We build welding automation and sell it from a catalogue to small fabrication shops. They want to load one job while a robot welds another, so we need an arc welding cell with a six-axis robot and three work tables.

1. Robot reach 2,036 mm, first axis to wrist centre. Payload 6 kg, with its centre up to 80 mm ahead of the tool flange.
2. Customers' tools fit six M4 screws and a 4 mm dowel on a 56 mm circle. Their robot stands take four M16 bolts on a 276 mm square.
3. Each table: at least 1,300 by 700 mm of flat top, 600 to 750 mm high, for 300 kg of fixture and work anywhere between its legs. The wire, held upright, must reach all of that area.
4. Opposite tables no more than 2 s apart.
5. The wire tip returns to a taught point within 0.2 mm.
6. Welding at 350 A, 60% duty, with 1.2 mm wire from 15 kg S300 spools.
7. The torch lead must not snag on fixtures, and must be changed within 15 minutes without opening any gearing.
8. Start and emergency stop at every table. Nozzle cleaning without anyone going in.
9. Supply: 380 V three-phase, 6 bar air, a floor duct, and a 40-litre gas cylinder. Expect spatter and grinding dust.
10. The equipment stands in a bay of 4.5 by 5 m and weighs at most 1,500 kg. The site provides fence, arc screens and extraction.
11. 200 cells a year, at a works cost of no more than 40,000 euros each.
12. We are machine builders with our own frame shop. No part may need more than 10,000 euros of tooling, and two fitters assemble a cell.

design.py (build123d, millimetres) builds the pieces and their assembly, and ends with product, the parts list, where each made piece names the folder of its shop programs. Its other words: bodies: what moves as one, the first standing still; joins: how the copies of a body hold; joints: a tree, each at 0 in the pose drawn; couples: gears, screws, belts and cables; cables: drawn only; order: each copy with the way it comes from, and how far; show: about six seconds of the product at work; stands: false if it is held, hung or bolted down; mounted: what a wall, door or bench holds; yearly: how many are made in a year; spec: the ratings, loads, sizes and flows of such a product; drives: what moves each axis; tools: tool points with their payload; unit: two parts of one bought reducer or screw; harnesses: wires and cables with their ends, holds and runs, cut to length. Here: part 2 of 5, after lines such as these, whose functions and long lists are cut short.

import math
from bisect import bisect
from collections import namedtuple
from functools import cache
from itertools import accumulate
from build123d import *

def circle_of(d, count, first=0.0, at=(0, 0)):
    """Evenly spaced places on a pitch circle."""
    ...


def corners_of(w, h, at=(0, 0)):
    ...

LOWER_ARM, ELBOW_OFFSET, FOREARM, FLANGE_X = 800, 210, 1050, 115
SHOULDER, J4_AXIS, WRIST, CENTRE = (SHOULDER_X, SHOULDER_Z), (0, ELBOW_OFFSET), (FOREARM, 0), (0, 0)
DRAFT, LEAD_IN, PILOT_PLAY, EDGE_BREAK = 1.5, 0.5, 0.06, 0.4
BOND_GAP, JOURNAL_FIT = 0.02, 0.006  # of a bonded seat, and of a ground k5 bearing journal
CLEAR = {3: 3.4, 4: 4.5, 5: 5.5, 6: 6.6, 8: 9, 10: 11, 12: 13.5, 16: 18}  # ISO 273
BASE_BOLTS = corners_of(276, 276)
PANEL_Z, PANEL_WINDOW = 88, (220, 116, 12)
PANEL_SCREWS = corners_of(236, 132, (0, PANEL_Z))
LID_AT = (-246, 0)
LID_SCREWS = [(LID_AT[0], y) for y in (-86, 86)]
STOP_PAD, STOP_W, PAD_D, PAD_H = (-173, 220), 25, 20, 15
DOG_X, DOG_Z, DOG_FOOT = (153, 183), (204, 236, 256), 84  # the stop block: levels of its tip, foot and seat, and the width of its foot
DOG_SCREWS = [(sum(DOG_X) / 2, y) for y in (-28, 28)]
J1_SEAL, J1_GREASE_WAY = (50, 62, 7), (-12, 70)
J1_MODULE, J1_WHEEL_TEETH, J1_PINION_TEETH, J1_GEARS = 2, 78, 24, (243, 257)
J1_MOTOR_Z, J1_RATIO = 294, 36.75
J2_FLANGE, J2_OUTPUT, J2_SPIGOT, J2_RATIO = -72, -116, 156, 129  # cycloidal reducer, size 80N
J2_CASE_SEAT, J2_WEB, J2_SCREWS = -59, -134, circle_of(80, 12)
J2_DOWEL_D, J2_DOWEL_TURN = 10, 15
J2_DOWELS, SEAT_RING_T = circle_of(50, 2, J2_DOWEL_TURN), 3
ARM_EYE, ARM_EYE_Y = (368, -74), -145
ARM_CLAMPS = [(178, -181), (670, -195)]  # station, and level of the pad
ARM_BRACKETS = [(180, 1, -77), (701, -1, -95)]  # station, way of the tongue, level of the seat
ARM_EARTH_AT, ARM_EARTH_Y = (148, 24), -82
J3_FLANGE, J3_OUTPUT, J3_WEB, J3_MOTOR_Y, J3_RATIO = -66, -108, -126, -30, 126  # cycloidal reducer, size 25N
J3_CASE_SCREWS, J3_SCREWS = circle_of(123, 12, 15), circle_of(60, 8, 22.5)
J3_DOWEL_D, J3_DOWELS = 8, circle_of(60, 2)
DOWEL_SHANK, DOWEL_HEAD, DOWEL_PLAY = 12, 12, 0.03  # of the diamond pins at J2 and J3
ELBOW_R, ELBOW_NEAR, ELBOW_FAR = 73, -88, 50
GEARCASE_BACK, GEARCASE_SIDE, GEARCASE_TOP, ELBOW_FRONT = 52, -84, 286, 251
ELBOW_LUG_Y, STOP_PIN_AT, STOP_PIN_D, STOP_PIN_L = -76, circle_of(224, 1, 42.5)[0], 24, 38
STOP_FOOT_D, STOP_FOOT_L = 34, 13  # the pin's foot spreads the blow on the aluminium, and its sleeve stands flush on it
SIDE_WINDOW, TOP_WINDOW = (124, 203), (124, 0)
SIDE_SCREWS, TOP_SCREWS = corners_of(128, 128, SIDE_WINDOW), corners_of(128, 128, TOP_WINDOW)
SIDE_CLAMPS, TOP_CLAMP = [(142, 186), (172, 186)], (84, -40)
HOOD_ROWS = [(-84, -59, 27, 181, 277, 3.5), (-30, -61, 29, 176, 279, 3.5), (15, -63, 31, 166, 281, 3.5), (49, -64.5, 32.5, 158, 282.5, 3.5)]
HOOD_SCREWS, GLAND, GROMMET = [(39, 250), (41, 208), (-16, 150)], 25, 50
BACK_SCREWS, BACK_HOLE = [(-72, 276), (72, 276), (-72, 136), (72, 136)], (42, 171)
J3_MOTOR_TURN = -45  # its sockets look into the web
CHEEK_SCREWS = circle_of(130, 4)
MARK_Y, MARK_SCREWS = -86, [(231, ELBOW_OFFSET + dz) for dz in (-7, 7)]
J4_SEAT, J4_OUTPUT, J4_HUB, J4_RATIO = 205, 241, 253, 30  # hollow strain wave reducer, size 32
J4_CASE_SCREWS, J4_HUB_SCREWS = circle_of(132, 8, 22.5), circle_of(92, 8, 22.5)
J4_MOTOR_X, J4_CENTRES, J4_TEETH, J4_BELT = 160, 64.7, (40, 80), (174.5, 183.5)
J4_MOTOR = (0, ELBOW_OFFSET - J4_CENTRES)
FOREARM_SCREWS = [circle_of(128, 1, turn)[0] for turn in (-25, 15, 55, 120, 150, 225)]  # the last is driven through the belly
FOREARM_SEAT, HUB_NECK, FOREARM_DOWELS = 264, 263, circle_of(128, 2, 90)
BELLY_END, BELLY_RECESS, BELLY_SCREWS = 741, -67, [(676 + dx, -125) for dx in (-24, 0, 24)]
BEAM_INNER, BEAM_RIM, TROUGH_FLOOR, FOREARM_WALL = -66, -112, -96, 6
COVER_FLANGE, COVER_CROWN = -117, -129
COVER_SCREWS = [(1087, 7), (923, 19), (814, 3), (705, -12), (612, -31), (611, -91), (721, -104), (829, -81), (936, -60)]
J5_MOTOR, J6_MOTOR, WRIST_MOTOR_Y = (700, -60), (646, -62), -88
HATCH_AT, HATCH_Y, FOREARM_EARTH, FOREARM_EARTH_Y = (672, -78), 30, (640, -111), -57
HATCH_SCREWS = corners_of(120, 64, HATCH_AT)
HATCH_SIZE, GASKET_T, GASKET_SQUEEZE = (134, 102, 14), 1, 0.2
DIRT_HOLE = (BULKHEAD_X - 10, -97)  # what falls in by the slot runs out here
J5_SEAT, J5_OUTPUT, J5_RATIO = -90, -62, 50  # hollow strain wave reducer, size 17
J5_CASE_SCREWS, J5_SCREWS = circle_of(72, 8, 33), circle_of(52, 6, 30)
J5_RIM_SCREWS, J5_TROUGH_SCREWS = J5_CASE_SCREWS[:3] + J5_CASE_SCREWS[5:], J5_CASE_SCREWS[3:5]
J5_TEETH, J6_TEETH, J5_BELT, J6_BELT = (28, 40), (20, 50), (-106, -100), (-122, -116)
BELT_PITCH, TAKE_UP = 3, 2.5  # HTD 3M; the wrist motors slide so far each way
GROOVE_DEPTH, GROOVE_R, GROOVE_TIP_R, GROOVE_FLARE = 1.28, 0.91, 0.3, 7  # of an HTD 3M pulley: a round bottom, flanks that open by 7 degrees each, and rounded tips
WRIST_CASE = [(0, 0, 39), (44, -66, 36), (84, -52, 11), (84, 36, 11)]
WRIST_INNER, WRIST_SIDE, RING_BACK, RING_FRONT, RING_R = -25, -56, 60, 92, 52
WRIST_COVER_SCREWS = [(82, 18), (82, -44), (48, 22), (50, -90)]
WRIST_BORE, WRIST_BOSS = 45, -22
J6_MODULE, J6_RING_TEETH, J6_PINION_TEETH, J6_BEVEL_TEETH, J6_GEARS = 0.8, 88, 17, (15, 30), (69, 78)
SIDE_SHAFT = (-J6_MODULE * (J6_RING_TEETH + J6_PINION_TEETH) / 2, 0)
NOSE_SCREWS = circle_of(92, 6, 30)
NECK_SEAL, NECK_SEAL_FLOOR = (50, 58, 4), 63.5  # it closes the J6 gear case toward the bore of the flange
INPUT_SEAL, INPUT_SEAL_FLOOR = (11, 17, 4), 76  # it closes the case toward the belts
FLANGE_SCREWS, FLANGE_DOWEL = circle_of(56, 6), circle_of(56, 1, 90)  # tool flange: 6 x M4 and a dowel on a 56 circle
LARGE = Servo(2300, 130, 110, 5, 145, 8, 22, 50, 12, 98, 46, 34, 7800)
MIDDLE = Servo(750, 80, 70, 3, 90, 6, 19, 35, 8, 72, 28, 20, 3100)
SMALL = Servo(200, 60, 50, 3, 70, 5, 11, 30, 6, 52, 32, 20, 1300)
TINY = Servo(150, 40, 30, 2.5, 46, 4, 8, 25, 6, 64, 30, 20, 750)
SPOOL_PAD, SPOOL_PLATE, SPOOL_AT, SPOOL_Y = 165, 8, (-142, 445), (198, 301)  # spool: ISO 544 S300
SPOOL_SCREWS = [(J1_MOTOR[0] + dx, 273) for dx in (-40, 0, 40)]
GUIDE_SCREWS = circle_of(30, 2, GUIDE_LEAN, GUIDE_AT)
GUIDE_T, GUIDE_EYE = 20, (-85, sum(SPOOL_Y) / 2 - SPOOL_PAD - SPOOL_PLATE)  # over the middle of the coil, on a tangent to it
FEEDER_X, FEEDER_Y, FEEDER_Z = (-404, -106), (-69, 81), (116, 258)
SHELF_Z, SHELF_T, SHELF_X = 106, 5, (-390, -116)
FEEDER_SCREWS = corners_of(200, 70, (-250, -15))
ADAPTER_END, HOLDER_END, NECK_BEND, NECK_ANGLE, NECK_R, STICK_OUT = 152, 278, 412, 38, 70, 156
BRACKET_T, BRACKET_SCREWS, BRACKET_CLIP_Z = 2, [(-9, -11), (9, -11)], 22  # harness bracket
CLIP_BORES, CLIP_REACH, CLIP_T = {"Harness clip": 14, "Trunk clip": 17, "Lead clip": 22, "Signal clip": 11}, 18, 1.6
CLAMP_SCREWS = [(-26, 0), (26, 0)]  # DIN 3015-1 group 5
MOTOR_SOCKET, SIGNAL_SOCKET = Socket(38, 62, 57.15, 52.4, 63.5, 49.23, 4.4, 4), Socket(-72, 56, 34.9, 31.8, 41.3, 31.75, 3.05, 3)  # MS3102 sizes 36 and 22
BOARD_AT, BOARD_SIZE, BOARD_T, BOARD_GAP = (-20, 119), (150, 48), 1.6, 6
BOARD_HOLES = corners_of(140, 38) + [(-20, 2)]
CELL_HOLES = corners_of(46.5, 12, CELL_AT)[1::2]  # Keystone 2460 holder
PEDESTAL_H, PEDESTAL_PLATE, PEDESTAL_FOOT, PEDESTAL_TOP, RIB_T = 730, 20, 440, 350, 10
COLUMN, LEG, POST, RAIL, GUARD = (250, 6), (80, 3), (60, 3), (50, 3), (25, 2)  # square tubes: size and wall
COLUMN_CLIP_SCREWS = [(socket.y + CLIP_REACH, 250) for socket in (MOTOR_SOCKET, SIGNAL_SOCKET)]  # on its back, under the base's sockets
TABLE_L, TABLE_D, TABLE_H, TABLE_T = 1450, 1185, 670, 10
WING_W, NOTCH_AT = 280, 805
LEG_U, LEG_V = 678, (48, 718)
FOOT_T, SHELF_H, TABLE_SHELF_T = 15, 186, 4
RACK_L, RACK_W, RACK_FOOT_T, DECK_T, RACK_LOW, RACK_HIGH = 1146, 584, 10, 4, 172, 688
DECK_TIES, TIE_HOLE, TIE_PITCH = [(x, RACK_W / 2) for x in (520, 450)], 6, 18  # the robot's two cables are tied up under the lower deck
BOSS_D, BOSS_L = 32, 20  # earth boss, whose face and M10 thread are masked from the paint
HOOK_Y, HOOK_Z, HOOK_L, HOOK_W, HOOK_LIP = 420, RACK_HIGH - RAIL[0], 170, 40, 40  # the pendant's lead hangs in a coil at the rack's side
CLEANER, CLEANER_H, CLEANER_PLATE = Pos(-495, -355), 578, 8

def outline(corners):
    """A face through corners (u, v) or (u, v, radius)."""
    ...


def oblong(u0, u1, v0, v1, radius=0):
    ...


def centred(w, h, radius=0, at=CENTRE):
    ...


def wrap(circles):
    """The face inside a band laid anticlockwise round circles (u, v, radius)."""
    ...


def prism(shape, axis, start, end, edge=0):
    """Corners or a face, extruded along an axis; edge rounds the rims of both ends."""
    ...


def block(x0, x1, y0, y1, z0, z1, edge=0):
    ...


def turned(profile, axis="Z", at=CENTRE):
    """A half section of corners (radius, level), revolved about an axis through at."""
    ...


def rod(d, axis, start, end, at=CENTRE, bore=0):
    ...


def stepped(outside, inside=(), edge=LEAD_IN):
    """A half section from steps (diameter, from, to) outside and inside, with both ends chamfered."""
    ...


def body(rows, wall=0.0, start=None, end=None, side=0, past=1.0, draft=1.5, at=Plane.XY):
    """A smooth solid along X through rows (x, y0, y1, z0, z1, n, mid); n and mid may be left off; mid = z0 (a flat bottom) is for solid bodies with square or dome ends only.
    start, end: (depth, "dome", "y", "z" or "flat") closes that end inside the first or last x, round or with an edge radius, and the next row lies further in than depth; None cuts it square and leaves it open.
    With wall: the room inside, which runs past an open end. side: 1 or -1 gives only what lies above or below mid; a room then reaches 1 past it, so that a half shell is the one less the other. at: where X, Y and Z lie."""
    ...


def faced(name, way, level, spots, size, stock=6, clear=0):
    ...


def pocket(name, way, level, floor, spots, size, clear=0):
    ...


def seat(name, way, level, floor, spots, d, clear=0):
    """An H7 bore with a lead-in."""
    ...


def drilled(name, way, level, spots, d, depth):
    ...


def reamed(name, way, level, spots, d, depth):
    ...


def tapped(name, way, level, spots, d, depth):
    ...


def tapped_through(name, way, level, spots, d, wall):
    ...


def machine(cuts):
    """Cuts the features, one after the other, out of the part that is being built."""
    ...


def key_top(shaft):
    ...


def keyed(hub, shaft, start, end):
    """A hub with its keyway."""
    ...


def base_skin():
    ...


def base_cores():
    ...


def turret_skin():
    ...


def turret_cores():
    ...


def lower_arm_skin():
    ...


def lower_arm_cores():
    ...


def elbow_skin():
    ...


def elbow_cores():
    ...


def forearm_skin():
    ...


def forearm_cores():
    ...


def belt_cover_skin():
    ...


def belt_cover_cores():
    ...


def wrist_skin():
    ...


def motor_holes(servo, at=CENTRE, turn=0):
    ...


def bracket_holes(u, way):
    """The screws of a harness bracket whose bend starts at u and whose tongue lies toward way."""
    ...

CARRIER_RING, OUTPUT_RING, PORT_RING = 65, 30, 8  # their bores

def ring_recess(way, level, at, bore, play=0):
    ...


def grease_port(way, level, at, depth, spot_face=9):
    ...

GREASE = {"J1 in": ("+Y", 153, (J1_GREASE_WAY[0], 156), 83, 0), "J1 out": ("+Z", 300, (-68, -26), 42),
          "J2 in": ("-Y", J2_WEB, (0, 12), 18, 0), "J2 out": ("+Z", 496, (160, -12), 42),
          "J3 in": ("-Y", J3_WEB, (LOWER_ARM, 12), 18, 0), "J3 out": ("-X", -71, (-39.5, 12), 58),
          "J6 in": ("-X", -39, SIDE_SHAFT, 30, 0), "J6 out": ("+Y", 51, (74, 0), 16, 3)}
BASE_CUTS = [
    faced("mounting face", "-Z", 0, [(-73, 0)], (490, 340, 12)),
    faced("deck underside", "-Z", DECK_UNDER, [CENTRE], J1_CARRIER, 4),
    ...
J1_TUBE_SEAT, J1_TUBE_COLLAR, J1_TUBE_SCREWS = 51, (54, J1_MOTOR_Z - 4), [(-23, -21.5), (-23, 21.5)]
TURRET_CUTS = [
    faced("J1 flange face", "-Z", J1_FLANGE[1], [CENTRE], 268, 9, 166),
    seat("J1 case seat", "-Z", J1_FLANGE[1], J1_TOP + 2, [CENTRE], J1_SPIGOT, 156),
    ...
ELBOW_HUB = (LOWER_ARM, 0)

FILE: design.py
LOWER_ARM_CUTS = [
    faced("J2 hub face", "+Y", -94, [CENTRE], 195, 8),
    pocket("J2 case room", "+Y", -94, J2_OUTPUT + 4, [CENTRE], J2_SPIGOT + 4),
    seat("J2 output seat", "+Y", J2_OUTPUT + 4, J2_OUTPUT, [CENTRE], 100),
    faced("J3 hub face", "+Y", -91, [ELBOW_HUB], 160, 7),
    pocket("J3 case room", "+Y", -91, J3_OUTPUT + 4, [ELBOW_HUB], 117),
    seat("J3 output seat", "+Y", J3_OUTPUT + 4, J3_OUTPUT, [ELBOW_HUB], 80),
    ring_recess("+Y", J2_OUTPUT, CENTRE, OUTPUT_RING),
    ring_recess("+Y", J3_OUTPUT, ELBOW_HUB, OUTPUT_RING),
    drilled("J2 output screws", "+Y", J2_OUTPUT, J2_SCREWS, CLEAR[10], 23),
    drilled("J3 output screws", "+Y", J3_OUTPUT, [(LOWER_ARM + x, z) for x, z in J3_SCREWS], CLEAR[8], 23),
    reamed("J2 dowels", "+Y", J2_OUTPUT, J2_DOWELS, J2_DOWEL_D, DOWEL_HEAD + 2),
    reamed("J3 dowels", "+Y", J3_OUTPUT, [(LOWER_ARM + x, z) for x, z in J3_DOWELS], J3_DOWEL_D, DOWEL_HEAD + 2),
    faced("earth spot face", "+Y", ARM_EARTH_Y, [(ARM_EARTH_AT[0], ARM_EARTH_AT[1] + 14)], (14, 42, 6.2)),
    tapped_through("earth screw", "+Y", ARM_EARTH_Y, [ARM_EARTH_AT], 4, 8),
    *(faced("bracket seat", "+Y", level, [(x - 6 * way, 0)], (36, 44, 8.2), 8) for x, way, level in ARM_BRACKETS),
    *(tapped_through("bracket screws", "+Y", level, bracket_holes(x, way), 4, 11) for x, way, level in ARM_BRACKETS),
    faced("J2 web", "-Y", J2_WEB, [CENTRE], 98, 4),
    faced("J3 web", "-Y", J3_WEB, [ELBOW_HUB], 82, 4),
    *grease_port(*GREASE["J2 in"]),
    *grease_port(*GREASE["J3 in"]),
    *(faced("clamp pad", "-Y", level, [(x, 0)], (44, 90, 11), 4) for x, level in ARM_CLAMPS),
    pocket("lifting eye", "-Y", ARM_EYE_Y - 13, ARM_EYE_Y + 13, [ARM_EYE], 26),
    tapped("J2 cap post", "-Y", J2_WEB, [CENTRE], 5, 10),
    tapped("J3 cap post", "-Y", J3_WEB, [ELBOW_HUB], 5, 10),
    *(tapped("clamp screws", "-Y", level, [(x, z) for z, _ in CLAMP_SCREWS], 6, 14) for x, level in ARM_CLAMPS)]

STOP_PIN_Y = ELBOW_LUG_Y + 2
ELBOW_CUTS = [
    faced("J3 barrel face", "-Y", ELBOW_NEAR, [CENTRE], 152, 4),
    pocket("J3 flange room", "-Y", ELBOW_NEAR, J3_FLANGE, [CENTRE], 136),
    seat("J3 case seat", "-Y", J3_FLANGE, -45, [CENTRE], 113),
    pocket("J3 input bore", "-Y", -45, J3_MOTOR_Y + 4, [CENTRE], 40),
    tapped("J3 case screws", "-Y", J3_FLANGE, J3_CASE_SCREWS, 5, 12),
    faced("side cover face", "-Y", GEARCASE_SIDE, [SIDE_WINDOW], (172, 190, 11), 4),
    pocket("side window", "-Y", GEARCASE_SIDE, -70, [SIDE_WINDOW], (112, 112, 12)),
    tapped("side cover screws", "-Y", GEARCASE_SIDE, SIDE_SCREWS, 4, 9),
    pocket("stop pin seat", "-Y", ELBOW_LUG_Y - 1, STOP_PIN_Y, [STOP_PIN_AT], STOP_FOOT_D + 0.1),
    tapped("stop pin screw", "-Y", STOP_PIN_Y, [STOP_PIN_AT], 12, 22),
    faced("zero mark face", "-Y", MARK_Y, [(MARK_SCREWS[0][0], ELBOW_OFFSET)], (34, 36, 6.2), 3),
    tapped("zero mark screws", "-Y", MARK_Y, MARK_SCREWS, 4, 7),
    faced("cheek face", "+Y", ELBOW_FAR, [CENTRE], 152, 4, 100),
    faced("J3 motor face", "+Y", J3_MOTOR_Y, [CENTRE], 109, 4),
    seat("J3 motor pilot", "+Y", J3_MOTOR_Y, J3_MOTOR_Y - 4, [CENTRE], MIDDLE.pilot),
    ring_recess("+Y", J3_MOTOR_Y, CENTRE, MIDDLE.pilot, 1.2),
    tapped("J3 motor screws", "+Y", J3_MOTOR_Y, motor_holes(MIDDLE, turn=J3_MOTOR_TURN), 6, 10),
    tapped("cheek screws", "+Y", ELBOW_FAR, CHEEK_SCREWS, 6, 12),
    faced("top cover face", "+Z", GEARCASE_TOP, [TOP_WINDOW], (164, 190, 11), 13),
    pocket("top window", "+Z", GEARCASE_TOP, GEARCASE_TOP - 14, [TOP_WINDOW], (100, 112, 12)),
    tapped_through("clamp screw", "+Z", GEARCASE_TOP, [(TOP_CLAMP[0], TOP_CLAMP[1] + CLAMP_SCREWS[0][0])], 6, 14.5),
    tapped("top cover screws", "+Z", GEARCASE_TOP, TOP_SCREWS, 4, 9),
    faced("front face", "+X", ELBOW_FRONT, [J4_AXIS], 170, 7, 128),
    pocket("hub room", "+X", ELBOW_FRONT, J4_SEAT + 14, [J4_AXIS], 149, 128),
    seat("J4 case seat", "+X", J4_SEAT + 14, J4_SEAT, [J4_AXIS], 142, 92),
    tapped("J4 case screws", "+X", J4_SEAT, [(y, ELBOW_OFFSET + z) for y, z in J4_CASE_SCREWS], 5, 12),
    faced("back face", "-X", GEARCASE_BACK, [(0, 200)], (190, 200, 11)),
    pocket("J4 motor way", "-X", GEARCASE_BACK, GEARCASE_BACK + 26, [(-5, J4_MOTOR[1] + 4)], (80, 76, 8.2)),
    faced("J4 motor face", "-X", J4_MOTOR_X, [J4_MOTOR], (67, 67, 10.5), 4),
    pocket("J4 motor pilot, wide for tensioning", "-X", J4_MOTOR_X, J4_MOTOR_X + 9, [J4_MOTOR], SMALL.pilot + 1.6),
    *grease_port(*GREASE["J3 out"]),
    tapped("back plate screws", "-X", GEARCASE_BACK, BACK_SCREWS, 4, 9),
    tapped("J4 motor screws", "-X", J4_MOTOR_X, motor_holes(SMALL, J4_MOTOR), 4, 10)]

FOREARM_CUTS = [
    faced("cover face", "-Y", BEAM_RIM, [(848, -34)], (520, 190, 12), 4),
    pocket("motor screw seats", "-Y", BEAM_RIM, TROUGH_FLOOR, [J5_MOTOR, J6_MOTOR], (50, 44, 8.2)),
    pocket("motor pilot slots", "-Y", TROUGH_FLOOR, WRIST_MOTOR_Y + 4, [J5_MOTOR, J6_MOTOR], (30.2 + 2 * TAKE_UP, 30.2, 15.1)),
    pocket("motor screw slots", "-Y", TROUGH_FLOOR, WRIST_MOTOR_Y + 0.5, motor_holes(TINY, J5_MOTOR) + motor_holes(TINY, J6_MOTOR), (4 + 2 * TAKE_UP, 5.4, 2.7)),
    pocket("J5 input bore", "-Y", TROUGH_FLOOR - 3, J5_SEAT + 1, [WRIST], 40),
    drilled("J5 screw seats", "-Y", BEAM_RIM, [(FOREARM + x, z) for x, z in J5_RIM_SCREWS], 6.5, 8),
    drilled("J5 screw spot faces", "-Y", TROUGH_FLOOR - 3, [(FOREARM + x, z) for x, z in J5_TROUGH_SCREWS], 6.5, 3),
    drilled("J5 case screws", "-Y", -104, [(FOREARM + x, z) for x, z in J5_CASE_SCREWS], CLEAR[3], 16),
    tapped("cover screws", "-Y", BEAM_RIM, COVER_SCREWS, 4, 9),
    faced("belly recess", "-Y", BELLY_RECESS, [(BELLY_SCREWS[1][0], -131)], (76, 24, 8.2), 8),
    tapped("accessory screws", "-Y", BELLY_RECESS, BELLY_SCREWS, 4, 7),
    seat("J5 case seat", "+Y", BEAM_INNER, J5_SEAT, [WRIST], 80),
    faced("hatch face", "+Y", HATCH_Y, [HATCH_AT], (156, 120, 11), 4),
    faced("wrist motor face", "+Y", WRIST_MOTOR_Y, [(673, -61)], (103, 48, 10.5), 4),
    drilled("earth spot face", "+Y", FOREARM_EARTH_Y + 4, [FOREARM_EARTH], 14, 4),
    tapped("earth screw", "+Y", FOREARM_EARTH_Y, [FOREARM_EARTH], 4, 7),
    tapped("hatch screws", "+Y", HATCH_Y, HATCH_SCREWS, 4, 9),
    drilled("dirt hole", "+Y", HATCH_Y + 3, [DIRT_HOLE], 10, 20),
    *(pocket("screw notch", "+Y" if y > 0 else "-Y", math.copysign(82 if abs(z) < 40 else 75, y), y - math.copysign(6.5, y), [(FOREARM_SEAT + 15, z)], (30, 24, 6.2)) for y, z in FOREARM_SCREWS),
    faced("J4 flange face", "-X", J4_HUB, [CENTRE], 168, 8, 40),
    reamed("dowels", "-X", J4_HUB, FOREARM_DOWELS, 6.03, 10),
    drilled("J4 flange screws", "-X", J4_HUB, FOREARM_SCREWS, CLEAR[6], 13),
    drilled("driver way", "-X", J4_HUB, FOREARM_SCREWS[-1:], CLEAR[6], 70),
    tapped_through("driver hole", "+X", BELLY_END, FOREARM_SCREWS[-1:], 10, 16)]

BELT_COVER_CUTS = [
    faced("joint face", "+Y", BEAM_RIM, [(848, -34)], (520, 190, 12), 4),
    drilled("screw holes", "+Y", BEAM_RIM, COVER_SCREWS, CLEAR[4], 7),
    pocket("screw seats", "-Y", COVER_CROWN, COVER_FLANGE, COVER_SCREWS, 8.5)]

NOSE_SEAT, NOSE_SLIDE, SIDE_BEARINGS = 83, 0.1, (18, 60)
SPACER_SCREW = tapped_through("spacer screw", "-Y", WRIST_SIDE, [(48, 0)], 4, 6)
MESH_SCREW = tapped_through("mesh screw", "+Y", RING_R, [(87.5, 0)], 4, 12)
WRIST_CUTS = [
    faced("hub face", "-Y", J5_OUTPUT - 3, [CENTRE], 82, 4),
    seat("J5 output seat", "-Y", J5_OUTPUT - 3, J5_OUTPUT, [CENTRE], 60),
    pocket("bevel room", "-Y", J5_OUTPUT, WRIST_BOSS - 4, [(2, 0)], (29, 34, 5.5)),
    drilled("J5 output screws", "-Y", J5_OUTPUT, J5_SCREWS, CLEAR[4], 41),
    tapped("cover screws", "-Y", WRIST_SIDE, WRIST_COVER_SCREWS, 4, 8),
    SPACER_SCREW,
    pocket("J5 screw seats", "+Y", WRIST_BOSS + 1, -33, J5_SCREWS, 8.5),
    MESH_SCREW,
    *grease_port(*GREASE["J6 out"]),
    faced("nose face", "+X", RING_FRONT, [(-2, -18)], (124, 160, 11)),
    pocket("nose seat, long for setting the mesh", "+X", RING_FRONT, NOSE_SEAT, [CENTRE], (80 + 2 * NOSE_SLIDE, 80, 40)),
    pocket("ring gear room", "+X", NOSE_SEAT, J6_GEARS[0] - 1, [CENTRE], 75),
    seat("neck seal seat", "+X", J6_GEARS[0] - 1, NECK_SEAL_FLOOR, [CENTRE], NECK_SEAL[1]),
    pocket("cable bore", "+X", NECK_SEAL_FLOOR, RING_BACK - 4, [CENTRE], WRIST_BORE + 1),
    reamed("pinion bearing bore", "+X", RING_FRONT, [SIDE_SHAFT], 19 + BOND_GAP, RING_FRONT - SIDE_BEARINGS[0]),
    drilled("pinion shaft way", "+X", SIDE_BEARINGS[0], [SIDE_SHAFT], 16, 4),
    tapped("nose screws", "+X", RING_FRONT, NOSE_SCREWS, 4, 9),
    *grease_port(*GREASE["J6 in"])]


def casting(skin, cores, cuts):
    with BuildPart() as part:
        add(skin)
        for core in cores:
            add(core, mode=Mode.SUBTRACT)
        machine(cuts)
    return part.part


def make_base():
    return casting(base_skin(), base_cores(), BASE_CUTS)


def make_turret():
    return casting(turret_skin(), turret_cores(), TURRET_CUTS)


def make_lower_arm():
    return casting(lower_arm_skin(), lower_arm_cores(), LOWER_ARM_CUTS)


def make_elbow_housing():
    return casting(elbow_skin(), elbow_cores(), ELBOW_CUTS)


def make_forearm():
    return casting(forearm_skin(), forearm_cores(), FOREARM_CUTS)


def make_belt_cover():
    return casting(belt_cover_skin(), belt_cover_cores(), BELT_COVER_CUTS)


def make_wrist_body():
    return casting(wrist_skin(), [], WRIST_CUTS)


# ================================================================ Sheet and plate
def blank(shape, *holes):
    """A flat outline with holes, each given as (diameter, places)."""
    with BuildSketch() as sketch:
        add(outline(shape) if isinstance(shape, list) else shape)
        for d, places in holes:
            with Locations(*places):
                Circle(d / 2, mode=Mode.SUBTRACT)
    return sketch.sketch.face()


def disc(d):
    return Face(Wire.make_circle(d / 2))


def plate(thickness, shape, *holes, cuts=()):
    with BuildPart() as part:
        extrude(blank(shape, *holes), thickness, dir=(0, 0, 1))
        machine(cuts)
    return part.part


# A flange folded up by 90 degrees: where its bend starts on the flat, the turn of the bend line, its length, and the leg beyond the bend.
Fold = namedtuple("Fold", "at turn length leg")
Folded = namedtuple("Folded", "thickness radius flat folds")


def folded(sheet):
    t, r = sheet.thickness, sheet.radius
    with BuildPart() as part:
        extrude(sheet.flat, t, dir=(0, 0, 1))
        for fold in sheet.folds:
            edge = Pos(*fold.at) * Rot(0, 0, fold.turn)
            revolve(edge * Plane.XZ.location * outline(oblong(0, fold.length, 0, t)), Axis((0, 0, t + r), (1, 0, 0)).located(edge), 90)
            add(edge * Pos(0, 0, t + r) * prism(fold.leg, "Y", r, r + t))
    return part.part


def deburred(piece, thickness):
    """A flat or folded piece whose outline has its edges broken on both faces."""
    with BuildPart() as part:
        add(piece)
        sides = [face for face in part.faces() if 2 * face.area > thickness * face.outer_wire().length]
        edges = [edge for face in sides for edge in face.outer_wire().edges()]
        chamfer([edge for edge in edges if edges.count(edge) == 1 and edge.length > 2 * thickness], EDGE_BREAK)
    return part.part


def socket_screws(socket):
    return corners_of(socket.square, socket.square, socket[:2])


PANEL_T, COVER_T, EARTH_SCREW = 4, 3, (-20, 42)
BOARD_POSTS = [(BOARD_AT[0] + u, BOARD_AT[1] + v) for u, v in BOARD_HOLES]
PANEL_CUTS = [tapped_through("socket and board screws", "+Z", PANEL_T, socket_screws(SIGNAL_SOCKET) + BOARD_POSTS, 3, PANEL_T),
              tapped_through("socket and earth screws", "+Z", PANEL_T, socket_screws(MOTOR_SOCKET) + [EARTH_SCREW], 4, PANEL_T)]
BACK_PLATE_CUTS = [tapped_through("hood screws", "+Z", COVER_T, HOOD_SCREWS, 3, COVER_T)]


def make_connector_panel():
    return plate(PANEL_T, centred(254, 152, 8, (0, PANEL_Z)), (CLEAR[5], PANEL_SCREWS), *((socket.barrel + 1, [socket[:2]]) for socket in (MOTOR_SOCKET, SIGNAL_SOCKET)), cuts=PANEL_CUTS)


def make_battery_lid():
    return plate(2, centred(56, 190, 8, LID_AT), (CLEAR[4], LID_SCREWS))


def make_shoulder_cap():
    return plate(COVER_T, disc(100), (CLEAR[5], [CENTRE]))


def make_elbow_cap():
    return plate(COVER_T, disc(84), (CLEAR[5], [CENTRE]))


def clamp_holes(clamps):
    return [(u, v + along) for u, v in clamps for along, _ in CLAMP_SCREWS]


def make_side_cover():
    return plate(COVER_T, centred(150, 152, 5, (127, SIDE_WINDOW[1])), (CLEAR[4], SIDE_SCREWS), (CLEAR[6], clamp_holes(SIDE_CLAMPS)))


def make_top_cover():
    return plate(COVER_T, oblong(GEARCASE_BACK, 204, -82, 80, 5), (CLEAR[4], TOP_SCREWS), (CLEAR[6], clamp_holes([TOP_CLAMP])))


def make_back_plate():
    shape = [(-50, 104, 5), (42, 104, 5), (80, 128, 5), (80, 285, 5), (-80, 285, 5), (-80, 128, 5)]
    return plate(COVER_T, shape, (CLEAR[4], BACK_SCREWS), (GROMMET, [J4_AXIS]), (GLAND + 0.5, [BACK_HOLE]), cuts=BACK_PLATE_CUTS)


def make_motor_hatch():
    return plate(COVER_T, centred(*HATCH_SIZE, HATCH_AT), (CLEAR[4], HATCH_SCREWS))


def make_hatch_gasket():
    return plate(GASKET_T, outline(centred(*HATCH_SIZE, HATCH_AT)) - outline(centred(107, 84, 10, HATCH_AT)), (CLEAR[4], HATCH_SCREWS))


def make_wrist_cover():
    with BuildPart() as part:
        add(plate(2, wrap([(x, z, r - 4) for x, z, r in WRIST_CASE]), (CLEAR[4], WRIST_COVER_SCREWS)))
        Hole(41)
        fillet(part.edges().filter_by(Axis.Z).filter_by(lambda e: e.center().length < 42), 2)
    return part.part


def make_bearing_retainer():
    return plate(1, disc(79.6), (68, [CENTRE]))

# Hard rings spread the preload of the output screws over the lower arm's webs, at 140 and 75 MPa
def make_j2_seat_ring():
    return plate(SEAT_RING_T, disc(97), (62, [CENTRE]), (CLEAR[10], J2_SCREWS))


def make_j3_seat_ring():
    return plate(SEAT_RING_T, disc(77), (44, [CENTRE]), (CLEAR[8], J3_SCREWS))


GUIDE_ARM_CUTS = [tapped_through("wire guide", "+Z", GUIDE_T, [GUIDE_EYE], 16, GUIDE_T), tapped("arm screws", "-Y", 0, [(x, GUIDE_T / 2) for x in (-15, 15)], 6, 20)]


def make_guide_arm():
    """It holds the wire guide over the coil, and insulates it from the bracket"""
    x, y = GUIDE_EYE
    return plate(GUIDE_T, [(-26, 0), (26, 0), (26, 28, 8), (x + 8, y + 18, 12), (x - 18, y + 18, 12), (x - 18, y - 14, 12), (-26, 12, 8)], cuts=GUIDE_ARM_CUTS)


def make_spool_bracket():
    x, z = SPOOL_AT
    shape = [(-106, 254, 6), (20, 254, 6), (20, 296, 20), (x + 62, z - 30, 40), (x + 62, z + 45, 30), (x + 10, z + 82, 40), (-248, 662, 8), (-304, 626, 8), (x - 45, z + 62, 40), (x - 45, z - 40, 40), (-106, 300, 20)]
    return plate(SPOOL_PLATE, shape, (CLEAR[10], SPOOL_SCREWS), (CLEAR[16], [SPOOL_AT]), (CLEAR[6], GUIDE_SCREWS))


def harness_bracket_sheet():
    tongue = blank([(0, 0), (30, 0), (30, 6, 2), (40, 10, 3), (40, 27, 3), (0, 27, 3)], (CLEAR[5], [(15 + CLIP_REACH, BRACKET_CLIP_Z - 2 * BRACKET_T)]))
    return Folded(BRACKET_T, 2, blank([(-15, 0), (-15, -18, 3), (15, -18, 3), (15, 0)], (CLEAR[4], BRACKET_SCREWS)), [Fold((-15, 0), 0, 30, tongue)])


def make_harness_bracket():
    return folded(harness_bracket_sheet())


def feeder_bracket_sheet():
    (x0, x1), radius = SHELF_X, 6
    top, length = SHELF_Z - SHELF_T - radius, x1 - x0
    with BuildSketch() as cheek:
        add(outline([(x0, top), (x0, 66, 8), (-18, -68), (0, 70), (x1, 70, 8), (x1, top)]))
        Circle(ELBOW_R + 1)
    shelf = blank([(0, 0), (length, 0), (length, 116, 8), (0, 116, 8)], (CLEAR[10], [(x - x0, ELBOW_FAR - radius - y) for x, y in FEEDER_SCREWS]))
    return Folded(SHELF_T, radius, blank(cheek.sketch, (110, [CENTRE]), (CLEAR[6], CHEEK_SCREWS)), [Fold((x0, top), 0, length, shelf)])


def make_feeder_bracket():
    return deburred(folded(feeder_bracket_sheet()), SHELF_T)


def make_feeder_insulator():
    return plate(FEEDER_Z[0] - SHELF_Z, oblong(-436, SHELF_X[1], FEEDER_Y[0] + 1, FEEDER_Y[1] - 1, 4), (CLEAR[10], FEEDER_SCREWS))


# ================================================================ Covers
HOOD_WALL, HOOD_END, HOOD_HOLE, CAP_T = 2.5, (12, "flat"), 32, 1.5
CAP_MANDREL = [(0, 0), (30, 0), (34, 2), (52, 20), (55, 26), (55, 36), (57, 39), (73, 39)]  # inside of the J3 motor cap


def hood_skin():
    back = GEARCASE_BACK - COVER_T
    with BuildPart() as part:
        add(body(HOOD_ROWS, start=HOOD_END))
        for y, z in HOOD_SCREWS:
            add(prism(wrap([(y, z, 7), (-16 + 0.6 * (y + 16), 220 + 0.6 * (z - 220), 12)]), "X", back - COVER_T, back))
    return part.part


def make_cable_hood():
    with BuildPart() as part:
        add(hood_skin())
        add(body(HOOD_ROWS, HOOD_WALL, start=HOOD_END), mode=Mode.SUBTRACT)
        machine([drilled("torch cable way", "-X", -90, [J4_AXIS], HOOD_HOLE, 20), drilled("screw holes", "+X", HOOD_ROWS[-1][0], HOOD_SCREWS, CLEAR[3], COVER_T)])
    return part.part


MOTOR_CAP_CUTS = [drilled("screw holes", "+Z", CAP_MANDREL[-1][1], CHEEK_SCREWS, CLEAR[6], 3)]


def make_motor_cap():
    with BuildPart() as part:
        with BuildSketch(Plane.XZ):
            with BuildLine():
                Polyline(*CAP_MANDREL)
                offset(amount=CAP_T, side=Side.RIGHT)
            make_face()
            add(outline(oblong(0, CAP_MANDREL[-1][0], -5, 50)), mode=Mode.INTERSECT)
        revolve(axis=Axis.Z)
        machine(MOTOR_CAP_CUTS)
    return part.part


# ================================================================ Turned pieces and gears
# The axis is z, with levels as in the link. All but the wrist nose, the torch adapter and the stop pin lie inside the arm
def lathed(profile, cuts=()):
    with BuildPart() as part:
        add(turned(profile))
        machine(cuts)
    return part.part


def gear_outline(module, teeth, backlash=0.0):
    """Involute teeth of 20 degrees; a tooth stands on +x."""
    pitch, angle = module * teeth / 2, math.radians(20)
    base, root, tip = pitch * math.cos(angle), pitch - 1.25 * module, pitch + module
    involute = lambda r: math.tan(a := math.acos(min(base / r, 1))) - a
    half = lambda r: (math.pi * module / 2 - backlash) / (2 * pitch) + involute(pitch) - involute(r)
    polar = lambda r, a: Vector(r * math.cos(a), r * math.sin(a))
    radii, step, edges = [max(base, root), pitch, tip], math.tau / teeth, []
    for k in range(teeth):
        for side in (-1, 1):
            edges.append(Edge.make_three_point_arc(*(polar(r, k * step + side * half(r)) for r in radii)))
            if root < base:
                edges.append(Edge.make_line(*(polar(r, k * step + side * half(r)) for r in (root, base))))
        edges.append(Edge.make_three_point_arc(*(polar(tip, k * step + side * half(tip)) for side in (-1, 0, 1))))
        edges.append(Edge.make_three_point_arc(polar(root, k * step + half(root)), polar(root, (k + 0.5) * step), polar(root, (k + 1) * step - half(root))))
    return Face(Wire(edges))


# Of each gear. The flanks of the J6 pair are ground after hardening, to 0.015 of runout each; with 0.01 from the flange and its bearings
# that is 0.04, and their 0.04 of play leaves 0.055 of radial room. It is 4 minutes of arc at the flange, or 0.11 at the wire's tip.
BACKLASH = {J1_MODULE: 0.06, J6_MODULE: 0.02}


def toothed(profile, rim, span, cuts=()):
    """A turned blank, cut to the outline of its teeth over a span."""
    with BuildPart() as part:
        add(turned(profile))
        with BuildSketch(Plane.XY.offset(span[0])):
            Circle(max(r for r, z in profile) + 2)
            add(rim, mode=Mode.SUBTRACT)
        extrude(amount=span[1] - span[0], mode=Mode.SUBTRACT)
        machine(cuts)
    return part.part


def hobbed(profile, module, teeth, span, cuts=()):
    return toothed(profile, gear_outline(module, teeth, BACKLASH[module]), span, cuts)


def tip_d(module, teeth):
    return module * (teeth + 2)


def pulley_d(teeth):
    return round(teeth * BELT_PITCH / math.pi - 0.76, 2)


def pulley_outline(teeth):
    """HTD 3M teeth; a tooth stands on +x."""
    r = pulley_d(teeth) / 2
    bottom = r - GROOVE_DEPTH + GROOVE_R
    groove = wrap([(bottom, 0, GROOVE_R), (bottom + 2, 0, GROOVE_R + 2 * math.sin(math.radians(GROOVE_FLARE)))])
    with BuildSketch() as sketch:
        add(Rot(0, 0, 180 / teeth) * disc(2 * r))
        with PolarLocations(0, teeth, 180 / teeth):
            add(groove, mode=Mode.SUBTRACT)
        fillet([corner for corner in sketch.vertices() if math.hypot(corner.X, corner.Y) > r - 0.01], GROOVE_TIP_R)
    return sketch.sketch.face()


def led_in(section, step, rise=0.4, length=1.2):
    """A half section with a cone at the start of that step, for a seal's lip to ride up; on the first step it takes the chamfer's place."""
    r, z = step[0] / 2, step[1]
    k = [radius for radius, _ in section].index(r)
    before = section[:k] if z > section[0][1] else []
    return [*before, (r - rise, z), (r, z + length), *section[k + 1:]]


def shaft_flat(level):
    return faced("flat for the bevel's set screw", "+X", 2.5, [(0, level)], (14, 5, 2.2), 1)


def set_screw_hole(outer, bore, level, d, way="+X"):
    return tapped_through("set screw", way, outer / 2, [(0, level)], d, (outer - bore) / 2)


J1_TUBE = stepped([(44.8, 140, 273), (45.15, 273, J1_MOTOR_Z), (57, J1_MOTOR_Z, J1_MOTOR_Z + 3)], [(41, 140, J1_MOTOR_Z + 3)])
SEAL_TUBE_SEATS = [(J1_SEAL[0], 144, 175), (J1_TUBE_SEAT + 0.05, 273, J1_TUBE_COLLAR[1])]  # ground: the track of the lip seal, and the press seat
J1_SEAL_TUBE = stepped([SEAL_TUBE_SEATS[0], (J1_SEAL[0] + 0.3, SEAL_TUBE_SEATS[0][2], 271), SEAL_TUBE_SEATS[1], (*J1_TUBE_COLLAR, J1_MOTOR_Z)], [(45, SEAL_TUBE_SEATS[0][1], J1_MOTOR_Z)], 0.8)
J4_TUBE = stepped([(49, 166, J4_OUTPUT + 5), (49.16, J4_OUTPUT + 5, HUB_NECK), (54, HUB_NECK, HUB_NECK + 3)], [(WRIST_BORE - 1, 166, HUB_NECK + 3)])
J1_PINION = stepped([(tip_d(J1_MODULE, J1_PINION_TEETH), *J1_GEARS), (40, J1_GEARS[1], 284)], [(LARGE.shaft, J1_GEARS[0], 284)])
J1_PINION_CUTS = [set_screw_hole(40, 2 * key_top(LARGE.shaft), 274, 6)]
J4_HUB_SECTION = stepped([(146, J4_OUTPUT, J4_HUB), (56, J4_HUB, HUB_NECK)], [(64, J4_OUTPUT, J4_OUTPUT + 4), (49, J4_OUTPUT + 4, HUB_NECK)])
J4_HUB_CUTS = [pocket("screw seats", "+Z", J4_HUB, J4_HUB - 7, J4_HUB_SCREWS, 11), drilled("output screws", "+Z", J4_HUB - 7, J4_HUB_SCREWS, CLEAR[6], 6),
               tapped_through("forearm screws", "+Z", J4_HUB, FOREARM_SCREWS, 6, J4_HUB - J4_OUTPUT), reamed("dowels", "+Z", J4_HUB, FOREARM_DOWELS, 6, 9),
               set_screw_hole(56, 49, HUB_NECK - 4, 3)]
J4_BORE, J5_BORE, J6_BORE = (60, 174, 194), (25, 92, 107), (8, 108.5, 123)  # of the driven pulleys
J4_RIM, J5_RIM, J6_RIM = (J4_BORE[1], 184), (99, J5_BORE[2]), (115, J6_BORE[2])
J4_BOSS, J5_BOSS, J6_BOSS = 72.5, 34.5, 22  # the pulleys are turned from hobbed bar, so their bosses lie under the roots
J4_PULLEY = stepped([(pulley_d(J4_TEETH[1]), *J4_RIM), (J4_BOSS, J4_RIM[1], J4_BORE[2])], [J4_BORE], 0.3)
J4_PULLEY_CUTS = [set_screw_hole(J4_BOSS, J4_BORE[0], 189, 4, "+Y")]
J5_PULLEY = stepped([(J5_BOSS, J5_BORE[1], J5_RIM[0]), (pulley_d(J5_TEETH[1]), *J5_RIM)], [J5_BORE], 0.3)
J5_PULLEY_CUTS = [set_screw_hole(J5_BOSS, J5_BORE[0], 95.5, 3, "+Y")]
J6_PULLEY = stepped([(J6_BOSS, J6_BORE[1], J6_RIM[0]), (pulley_d(J6_TEETH[1]), *J6_RIM)], [J6_BORE], 0.3)
J6_PULLEY_CUTS = [set_screw_hole(J6_BOSS, J6_BORE[0], 112.3, 4)]
INPUT_BEARINGS, JOURNAL, BEVEL_SCREWS = (64, 102), 8 + JOURNAL_FIT, (18.8, 13)
J6_KEY, J6_KEY_AT = (3, 10, 1.5), (0, 115)
INPUT_TRACK = (INPUT_SEAL[0], INPUT_BEARINGS[0] + 6, INPUT_BEARINGS[1])  # hardened and ground where the lip runs
J6_INPUT_SHAFT = led_in(stepped([(5.98, 53, INPUT_BEARINGS[0]), (JOURNAL, INPUT_BEARINGS[0], INPUT_TRACK[1]), INPUT_TRACK, (JOURNAL, INPUT_BEARINGS[1], 108), (7.98, 108, 122)], edge=0.3), INPUT_TRACK)
J6_INPUT_CUTS = [shaft_flat(BEVEL_SCREWS[0] - SIDE_SHAFT[0]), pocket("key seat", "+X", 4, key_top(8) - J6_KEY[0], [J6_KEY_AT], J6_KEY)]
J6_PINION_SHAFT = stepped([(5.98, 6.5, SIDE_BEARINGS[0]), (JOURNAL, SIDE_BEARINGS[0], 66), (10, 66, J6_GEARS[0]), (tip_d(J6_MODULE, J6_PINION_TEETH), *J6_GEARS)], edge=0.3)
J6_PINION_CUTS = [shaft_flat(BEVEL_SCREWS[1])]
BEARING_SPACER = stepped([(18.9, SIDE_BEARINGS[0] + 6, SIDE_BEARINGS[1])], [(16, SIDE_BEARINGS[0] + 6, SIDE_BEARINGS[1])], 0.3)
STOP_PIN_SEAT = STOP_PIN_L - 12
STOP_PIN = stepped([(STOP_FOOT_D, 0, STOP_FOOT_L), (STOP_PIN_D, STOP_FOOT_L, STOP_PIN_L)], [(12.5, 0, STOP_PIN_SEAT), (19, STOP_PIN_SEAT, STOP_PIN_L)])
FLANGE_BEARINGS = (84, 93, 102)
J6_RING_GEAR = stepped([(tip_d(J6_MODULE, J6_RING_TEETH), *J6_GEARS), (65, J6_GEARS[1], FLANGE_BEARINGS[0])], [(54, J6_GEARS[0], FLANGE_BEARINGS[0])], 0.3)
FLANGE_SEATS = [(NECK_SEAL[0], NECK_SEAL_FLOOR + 1, J6_GEARS[0]), (54.06, J6_GEARS[0], 84.5), (55 + JOURNAL_FIT, 84.5, 102)]  # ground, for the neck seal, the ring gear and the bearings
FLANGE_TRACK, NECK_CONE = (65, 104, FLANGE_X), (0.8, 1.4)  # the ground track of the outer seal; rise and length of the cone that enters the neck seal against its lip
FLANGE_BLANK = stepped([*FLANGE_SEATS, (60, 102, FLANGE_TRACK[1]), FLANGE_TRACK], [(WRIST_BORE, FLANGE_SEATS[0][1], FLANGE_X)])
TOOL_FLANGE = led_in(led_in(FLANGE_BLANK, FLANGE_TRACK), FLANGE_SEATS[0], *NECK_CONE)
TOOL_FLANGE_CUTS = [tapped("tool screws", "+Z", FLANGE_X, FLANGE_SCREWS, 4, 7.5), reamed("dowel", "+Z", FLANGE_X, FLANGE_DOWEL, 4, 6)]
NOSE_END = 112
WRIST_NOSE = stepped([(80 - PILOT_PLAY, FLANGE_BEARINGS[0], RING_FRONT), (108, RING_FRONT, 104), (103, 104, NOSE_END)], [(72 + BOND_GAP, FLANGE_BEARINGS[0], 102), (68, 102, 106), (75, 106, NOSE_END)])
WRIST_NOSE_CUTS = [pocket("screw seats", "+Z", NOSE_END, 105, NOSE_SCREWS, 8), drilled("nose screws", "+Z", 105, NOSE_SCREWS, CLEAR[4], 14)]
# The adapter is of phenolic laminate and insulates the torch: no screw or dowel of the flange comes within 10 mm of one of the mount.
MOUNT_DOWEL, MOUNT_SCREW = circle_of(68, 1, 30), (0, 143)
TORCH_ADAPTER = stepped([(WRIST_BORE - PILOT_PLAY, FLANGE_X - 3, FLANGE_X), (82, FLANGE_X, ADAPTER_END)], [(38, FLANGE_X - 3, ADAPTER_END)])
TORCH_ADAPTER_CUTS = [reamed("dowel", "-Z", FLANGE_X, FLANGE_DOWEL, 4.05, 6), pocket("screw seats", "+Z", ADAPTER_END, FLANGE_X + 13, FLANGE_SCREWS, 9.5),
                      drilled("tool screws", "+Z", FLANGE_X + 13, FLANGE_SCREWS, CLEAR[4], 14),
                      *(tapped("set screw", way, side * 41, [MOUNT_SCREW], 6, 25) for way, side in (("+Y", 1), ("-Y", -1))),
                      reamed("mount dowel", "+Z", ADAPTER_END, MOUNT_DOWEL, 3.98, 7),
                      *(pocket("spanner slot", way, side * 42, side * 36, [(0, 127)], (12, 16, 3.5)) for way, side in (("+X", 1), ("-X", -1), ("+Y", 1), ("-Y", -1)))]


def make_j1_guide_tube():
    return lathed(J1_TUBE)


def make_j4_guide_tube():
    return lathed(J4_TUBE)


def make_j1_seal_tube():
    return lathed(J1_SEAL_TUBE)


def make_stop_pin():
    return lathed(STOP_PIN)


def make_j1_pinion():
    return keyed(hobbed(J1_PINION, J1_MODULE, J1_PINION_TEETH, J1_GEARS, J1_PINION_CUTS), LARGE.shaft, J1_GEARS[0], J1_MOTOR_Z)


def make_j4_hub():
    return lathed(J4_HUB_SECTION, J4_HUB_CUTS)


def make_j4_pulley():
    return keyed(toothed(J4_PULLEY, pulley_outline(J4_TEETH[1]), J4_RIM, J4_PULLEY_CUTS), *J4_BORE)


def make_j5_pulley():
    return keyed(toothed(J5_PULLEY, pulley_outline(J5_TEETH[1]), J5_RIM, J5_PULLEY_CUTS), *J5_BORE)


def make_j6_pulley():
    return keyed(toothed(J6_PULLEY, pulley_outline(J6_TEETH[1]), J6_RIM, J6_PULLEY_CUTS), *J6_BORE)


def make_j6_input_shaft():
    return lathed(J6_INPUT_SHAFT, J6_INPUT_CUTS)


def make_j6_pinion_shaft():
    return hobbed(J6_PINION_SHAFT, J6_MODULE, J6_PINION_TEETH, J6_GEARS, J6_PINION_CUTS)


def make_bearing_spacer():
    return lathed(BEARING_SPACER)


def make_j6_ring_gear():
    return hobbed(J6_RING_GEAR, J6_MODULE, J6_RING_TEETH, J6_GEARS)


def make_tool_flange():
    return lathed(TOOL_FLANGE, TOOL_FLANGE_CUTS)


def make_wrist_nose():
    return lathed(WRIST_NOSE, WRIST_NOSE_CUTS)


def make_torch_adapter():
    return lathed(TORCH_ADAPTER, TORCH_ADAPTER_CUTS)


DOG_SEAT = DOG_Z[1] + 12.5
STOP_BLOCK_CUTS = [faced("flanks", "-Z", DOG_Z[1], [(x, math.copysign(STOP_W / 2 + 22, y)) for x, y in DOG_SCREWS], (56, 44, 11), DOG_Z[1] - DOG_Z[0]),
                   drilled("screw seats", "-Z", DOG_Z[1], DOG_SCREWS, 19, DOG_SEAT - DOG_Z[1]), drilled("screw holes", "-Z", DOG_SEAT, DOG_SCREWS, CLEAR[12], 9)]


def make_stop_block():
    with BuildPart() as part:
        add(block(*DOG_X, -DOG_FOOT / 2, DOG_FOOT / 2, *DOG_Z[::2]))
        machine(STOP_BLOCK_CUTS)
    return part.part


def make_encoder_board():
    return plate(BOARD_T, centred(*BOARD_SIZE), (3.2, BOARD_HOLES), (2.64, CELL_HOLES))


# ================================================================ Weldments
COLUMN_L = PEDESTAL_H - 2 * PEDESTAL_PLATE
FRAME_TOP = TABLE_H - TABLE_T
TUBES = {  # section and cut length
    "Pedestal column": (COLUMN, COLUMN_L),
    "Table leg": (LEG, FRAME_TOP - FOOT_T), "Table long rail": (LEG, 2 * LEG_U - LEG[0]), "Table short rail": (LEG, LEG_V[1] - LEG_V[0] - LEG[0]),
    "Table post": (POST, FRAME_TOP - LEG[0] - SHELF_H - TABLE_SHELF_T), "Table wing": (LEG, 420),
    "Rack leg": (POST, RACK_LOW - RACK_FOOT_T), "Rack long rail": (RAIL, RACK_L - POST[0]), "Rack cross rail": (RAIL, RACK_W - POST[0]),
    "Rack post": (RAIL, RACK_HIGH - RACK_LOW - DECK_T), "Rack top rail": (RAIL, RACK_W - RAIL[0]), "Rack guard": (GUARD, RACK_W - RAIL[0]),
    "Cleaner post": (LEG, CLEANER_H - 2 * CLEANER_PLATE)}


def square_tube(name):
    (size, wall), length = TUBES[name]
    with BuildPart() as part:
        with BuildSketch():
            RectangleRounded(size, size, 2 * wall)
            RectangleRounded(size - 2 * wall, size - 2 * wall, wall, mode=Mode.SUBTRACT)
        extrude(amount=length)
    return part.part


PEDESTAL_COLUMN_CUTS = [tapped_through("clip screws", "+Y", COLUMN[0] / 2, COLUMN_CLIP_SCREWS, 5, COLUMN[1])]


def make_pedestal_column():
    with BuildPart() as part:
        add(square_tube("Pedestal column"))
        machine(PEDESTAL_COLUMN_CUTS)
    return part.part


def make_table_leg():
    return square_tube("Table leg")


def make_table_long_rail():
    return square_tube("Table long rail")


def make_table_short_rail():
    return square_tube("Table short rail")


def make_table_post():
    return square_tube("Table post")


def make_table_wing():
    """Its open end looks toward the operator."""
    with BuildPart() as part:
        add(square_tube("Table wing"))
        chamfer(part.edges().group_by(Axis.Z)[-1], EDGE_BREAK)
    return part.part


def make_rack_leg():
    return square_tube("Rack leg")


def make_rack_long_rail():
    return square_tube("Rack long rail")


def make_rack_cross_rail():
    return square_tube("Rack cross rail")


def make_rack_post():
    return square_tube("Rack post")


def make_rack_top_rail():
    return square_tube("Rack top rail")


def make_rack_guard():
    return square_tube("Rack guard")


def make_cleaner_post():
    return square_tube("Cleaner post")


PEDESTAL_TOP_CUTS = [tapped_through("robot bolts", "+Z", PEDESTAL_PLATE, BASE_BOLTS, 16, PEDESTAL_PLATE)]
CLEANER_SCREWS, CLEANER_WAY = corners_of(64, 132), 60  # its lead and air hose run down the post
CLEANER_HEAD_CUTS = [tapped_through("cleaner screws", "+Z", CLEANER_PLATE, CLEANER_SCREWS, 8, CLEANER_PLATE)]
BUTTON_WING_CUTS = [tapped_through("button box screws", "-X", -LEG[0] / 2, [(0, 295), (0, 405)], 3, LEG[1])]


def make_button_wing():
    with BuildPart() as part:
        add(make_table_wing())
        machine(BUTTON_WING_CUTS)
    return part.part


def make_pedestal_foot():
    return plate(PEDESTAL_PLATE, centred(PEDESTAL_FOOT, PEDESTAL_FOOT, 4), (22, corners_of(370, 370)), (60, [CENTRE]))  # M20 anchors


def make_pedestal_top():
    return plate(PEDESTAL_PLATE, centred(PEDESTAL_TOP, PEDESTAL_TOP, 4), (60, [CENTRE]), cuts=PEDESTAL_TOP_CUTS)


def make_pedestal_rib():
    return plate(RIB_T, [(12, 0), (82, 0), (40, COLUMN_L), (12, COLUMN_L), (0, COLUMN_L - 12), (0, 12)])


def table_top_outline():
    half, notch = TABLE_L / 2, TABLE_L / 2 - WING_W
    side = [(half, 0, 4), (half, TABLE_D, 4), (notch, TABLE_D, 60), (notch, NOTCH_AT, 60)]
    return outline(side + [(-u, v, r) for u, v, r in side[::-1]])


def make_table_top():
    return deburred(plate(TABLE_T, table_top_outline()), TABLE_T)


def table_shelf_outline():
    out, inner = LEG_U + 30, LEG_U - 42
    side = [(inner, LEG_V[0] - 36), (inner, LEG_V[0] + 42, 3), (out, LEG_V[0] + 42), (out, LEG_V[1] - 42), (inner, LEG_V[1] - 42, 3), (inner, LEG_V[1] + 36)]
    return outline(side + [(-u, *rest) for u, *rest in side[::-1]])


def make_table_shelf():
    return deburred(plate(TABLE_SHELF_T, table_shelf_outline()), TABLE_SHELF_T)


def make_table_foot():
    return plate(FOOT_T, centred(120, 156, 6), (14, [(0, 58)]))


def make_table_gusset():
    return plate(TABLE_T, [(0, 0), (235, 0), (30, 290), (0, 290)])


def make_rack_foot():
    return plate(RACK_FOOT_T, centred(92, 92, 4), (12, [CENTRE]))


def kerb(at, turn, length):
    return Fold(at, turn, length, blank([(0, 0), (length, 0), (length, 24, 2), (0, 24, 2)]))


def lower_deck_sheet():
    start, x1, y0, y1 = RACK_W + 70, RACK_L + 30, -30, RACK_W + 30
    shape = [(-36, y0 - 6, 4), (start - 8, y0 - 6), (start - 8, y0 + 8, 3), (start, y0 + 8, 3), (start, y0), (x1, y0), (x1, y1), (start, y1),
             (start, y1 - 8, 3), (start - 8, y1 - 8, 3), (start - 8, y1 + 6), (-36, y1 + 6, 4)]
    ties = [(x + side * TIE_PITCH / 2, y) for x, y in DECK_TIES for side in (-1, 1)]
    return Folded(DECK_T, 4, blank(shape, (TIE_HOLE, ties)), [kerb((x1 - 4, y0), 180, x1 - 4 - start), kerb((start, y1), 0, x1 - 4 - start), kerb((x1, y1 - 4), -90, y1 - y0 - 8)])


def upper_deck_sheet():
    low, high = -26, RACK_W + 26
    starts = [((high - 4, low), 180), ((low + 4, high), 0), ((high, high - 4), -90), ((low, low + 4), 90)]
    return Folded(DECK_T, 4, blank(oblong(low, high, low, high)), [kerb(at, turn, high - low - 8) for at, turn in starts])


def make_lower_deck():
    return deburred(folded(lower_deck_sheet()), DECK_T)


def make_upper_deck():
    return deburred(folded(upper_deck_sheet()), DECK_T)


def pendant_hook_sheet():
    lip = blank([(0, 0), (HOOK_W, 0), (HOOK_W, HOOK_LIP, 10), (0, HOOK_LIP, 10)])
    return Folded(DECK_T, 4, blank(oblong(-HOOK_W / 2, HOOK_W / 2, 0, HOOK_L)), [Fold((-HOOK_W / 2, HOOK_L), 0, HOOK_W, lip)])


def make_pendant_hook():
    return folded(pendant_hook_sheet())


EARTH_BOSS = stepped([(BOSS_D, 0, BOSS_L)])
EARTH_BOSS_CUTS = [tapped_through("earth screw", "+Z", BOSS_L, [CENTRE], 10, BOSS_L)]


def make_earth_boss():
    return lathed(EARTH_BOSS, EARTH_BOSS_CUTS)


def make_cleaner_foot():
    return plate(CLEANER_PLATE, centred(220, 220, 4), (12, corners_of(180, 180)), (CLEANER_WAY, [CENTRE]))


def make_cleaner_head():
    return plate(CLEANER_PLATE, centred(100, 160, 4), (CLEANER_WAY, [CENTRE]), cuts=CLEANER_HEAD_CUTS)


# ================================================================ Bought parts
HEADS = {"ISO4762": {3: (5.5, 3, 2.5), 4: (7, 4, 3), 5: (8.5, 5, 4), 6: (10, 6, 5), 8: (13, 8, 6), 10: (16, 10, 8), 12: (18, 12, 10), 16: (24, 16, 14)},
         "ISO7380": {4: (7.6, 2.2, 2.5), 5: (9.5, 2.75, 3)}, "ISO4026": {3: (3, 0, 1.5), 4: (4, 0, 2), 6: (6, 0, 3)}}  # diameter, height, key


@cache
def make_screw(name):
    norm, size = name.split(" M")
    d, length = map(int, size.split("x"))
    head, height, key = HEADS[norm][d]
    crown = {"ISO4762": [(head / 2, 0), (head / 2, height, d / 10)], "ISO7380": [(head / 2, 0), (head / 2, 0.4), (0.45 * d, height)], "ISO4026": []}[norm]
    with BuildPart() as part:
        add(turned([(0, -length), (d / 2 - 0.4, -length), (d / 2, 0.4 - length), (d / 2, 0), *crown, (0, height)]))
        with BuildSketch(Plane.XY.offset(height)):
            RegularPolygon(key / 2, 6, major_radius=False)
        extrude(amount=-0.45 * d, mode=Mode.SUBTRACT)
    return part.part


def make_ring(bore, outer, width):
    return lathed(stepped([(outer, 0, width)], [(bore, 0, width)], 0.2))


BEARINGS = {"698": (8, 11.5, 19, 6), "698 2RS": (8, 11.5, 19, 6), "71811": (55, 61, 72, 9), "6812": (60, 66, 78, 10)}  # bore, inner ring, outside, width


def make_inner_ring(number):
    bore, ring, outer, width = BEARINGS[number]
    race = (ring - 1.2, 0.3 * width - 0.05, 0.7 * width + 0.05)
    return lathed(stepped([(ring, 0, race[1]), race, (ring, race[2], width)], [(bore, 0, width)], 0.2))


def make_outer_ring(number):
    bore, ring, outer, width = BEARINGS[number]
    land = outer - (ring - bore) + 0.6
    balls = (ring - 1.1, 0.3 * width, 0.7 * width)
    return lathed(stepped([(outer, 0, width)], [(land, 0, 0.3), (ring + 0.1, 0.3, balls[1]), balls, (ring + 0.1, balls[2], width - 0.3), (land, width - 0.3, width)], 0.2))


def make_lip_seal(shaft, outer, width):
    r, big = shaft / 2, outer / 2
    return lathed([(big, 0), (big, width), (r + 0.8, width), (r, 1.5), (r, 0.5), (r + 1.5, 0.5), (r + 2, width - 1.5), (big - 1.5, width - 1.5), (big - 1.5, 0)])


def make_o_ring(bore, cord=2):
    with BuildPart() as part:
        Torus((bore + cord) / 2, cord / 2)
    return part.part


def make_screw_plug(d):
    with BuildPart() as part:
        add(turned(stepped([(d, -8, 0), (d + 4, 0, 3)])))
        with BuildSketch(Plane.XY.offset(3)):
            RegularPolygon(d / 4, 6, major_radius=False)
        extrude(amount=-4, mode=Mode.SUBTRACT)
    return part.part


def make_taper_plug(d):
    """Headless: it seals in its thread, and needs no seat."""
    with BuildPart() as part:
        add(turned(stepped([(d, -9, -1)])))
        with BuildSketch(Plane.XY.offset(-1)):
            RegularPolygon(d / 4, 6, major_radius=False)
        extrude(amount=-4, mode=Mode.SUBTRACT)
    return part.part


WASHERS = {4: (4.3, 9, 0.8), 6: (6.4, 12, 1.6), 10: (10.5, 20, 2), 16: (17, 30, 3)}  # ISO 7089
LOCK_WASHERS = {4: (4.3, 8, 1), 6: (6.4, 11, 1), 10: (10.5, 18, 1)}  # DIN 6798 A, pressed flat
BUSH_COLLAR = 3


def make_insulating_bush():
    return lathed(stepped([(10.5, -9, 0), (18, 0, BUSH_COLLAR)], [(6.2, -9, BUSH_COLLAR)], 0.3))


def make_key():
    return prism(centred(*J6_KEY), "Z", -J6_KEY[0], 0)


def make_hex_post(d, length, stud):
    """A male-female spacer that stands on z = 0."""
    with BuildPart() as part:
        with BuildSketch():
            RegularPolygon(0.8 * d, 6, major_radius=False)
        extrude(amount=length)
        add(rod(d, "Z", -stud, 0))
        add(rod(d, "Z", length - 1.8 * d, length), mode=Mode.SUBTRACT)
    return part.part


def clip_eye(name):
    return CLIP_REACH, CLIP_BORES[name] / 2 + 2


def make_clip(name):
    eye = clip_eye(name)
    with BuildPart() as part:
        add(plate(CLIP_T, oblong(-6, CLIP_REACH, -6, 6, 3), (CLEAR[5], [CENTRE])))
        add(rod(2 * eye[1] - 0.2, "Y", -7.5, 7.5, eye, CLIP_BORES[name]))
    return part.part
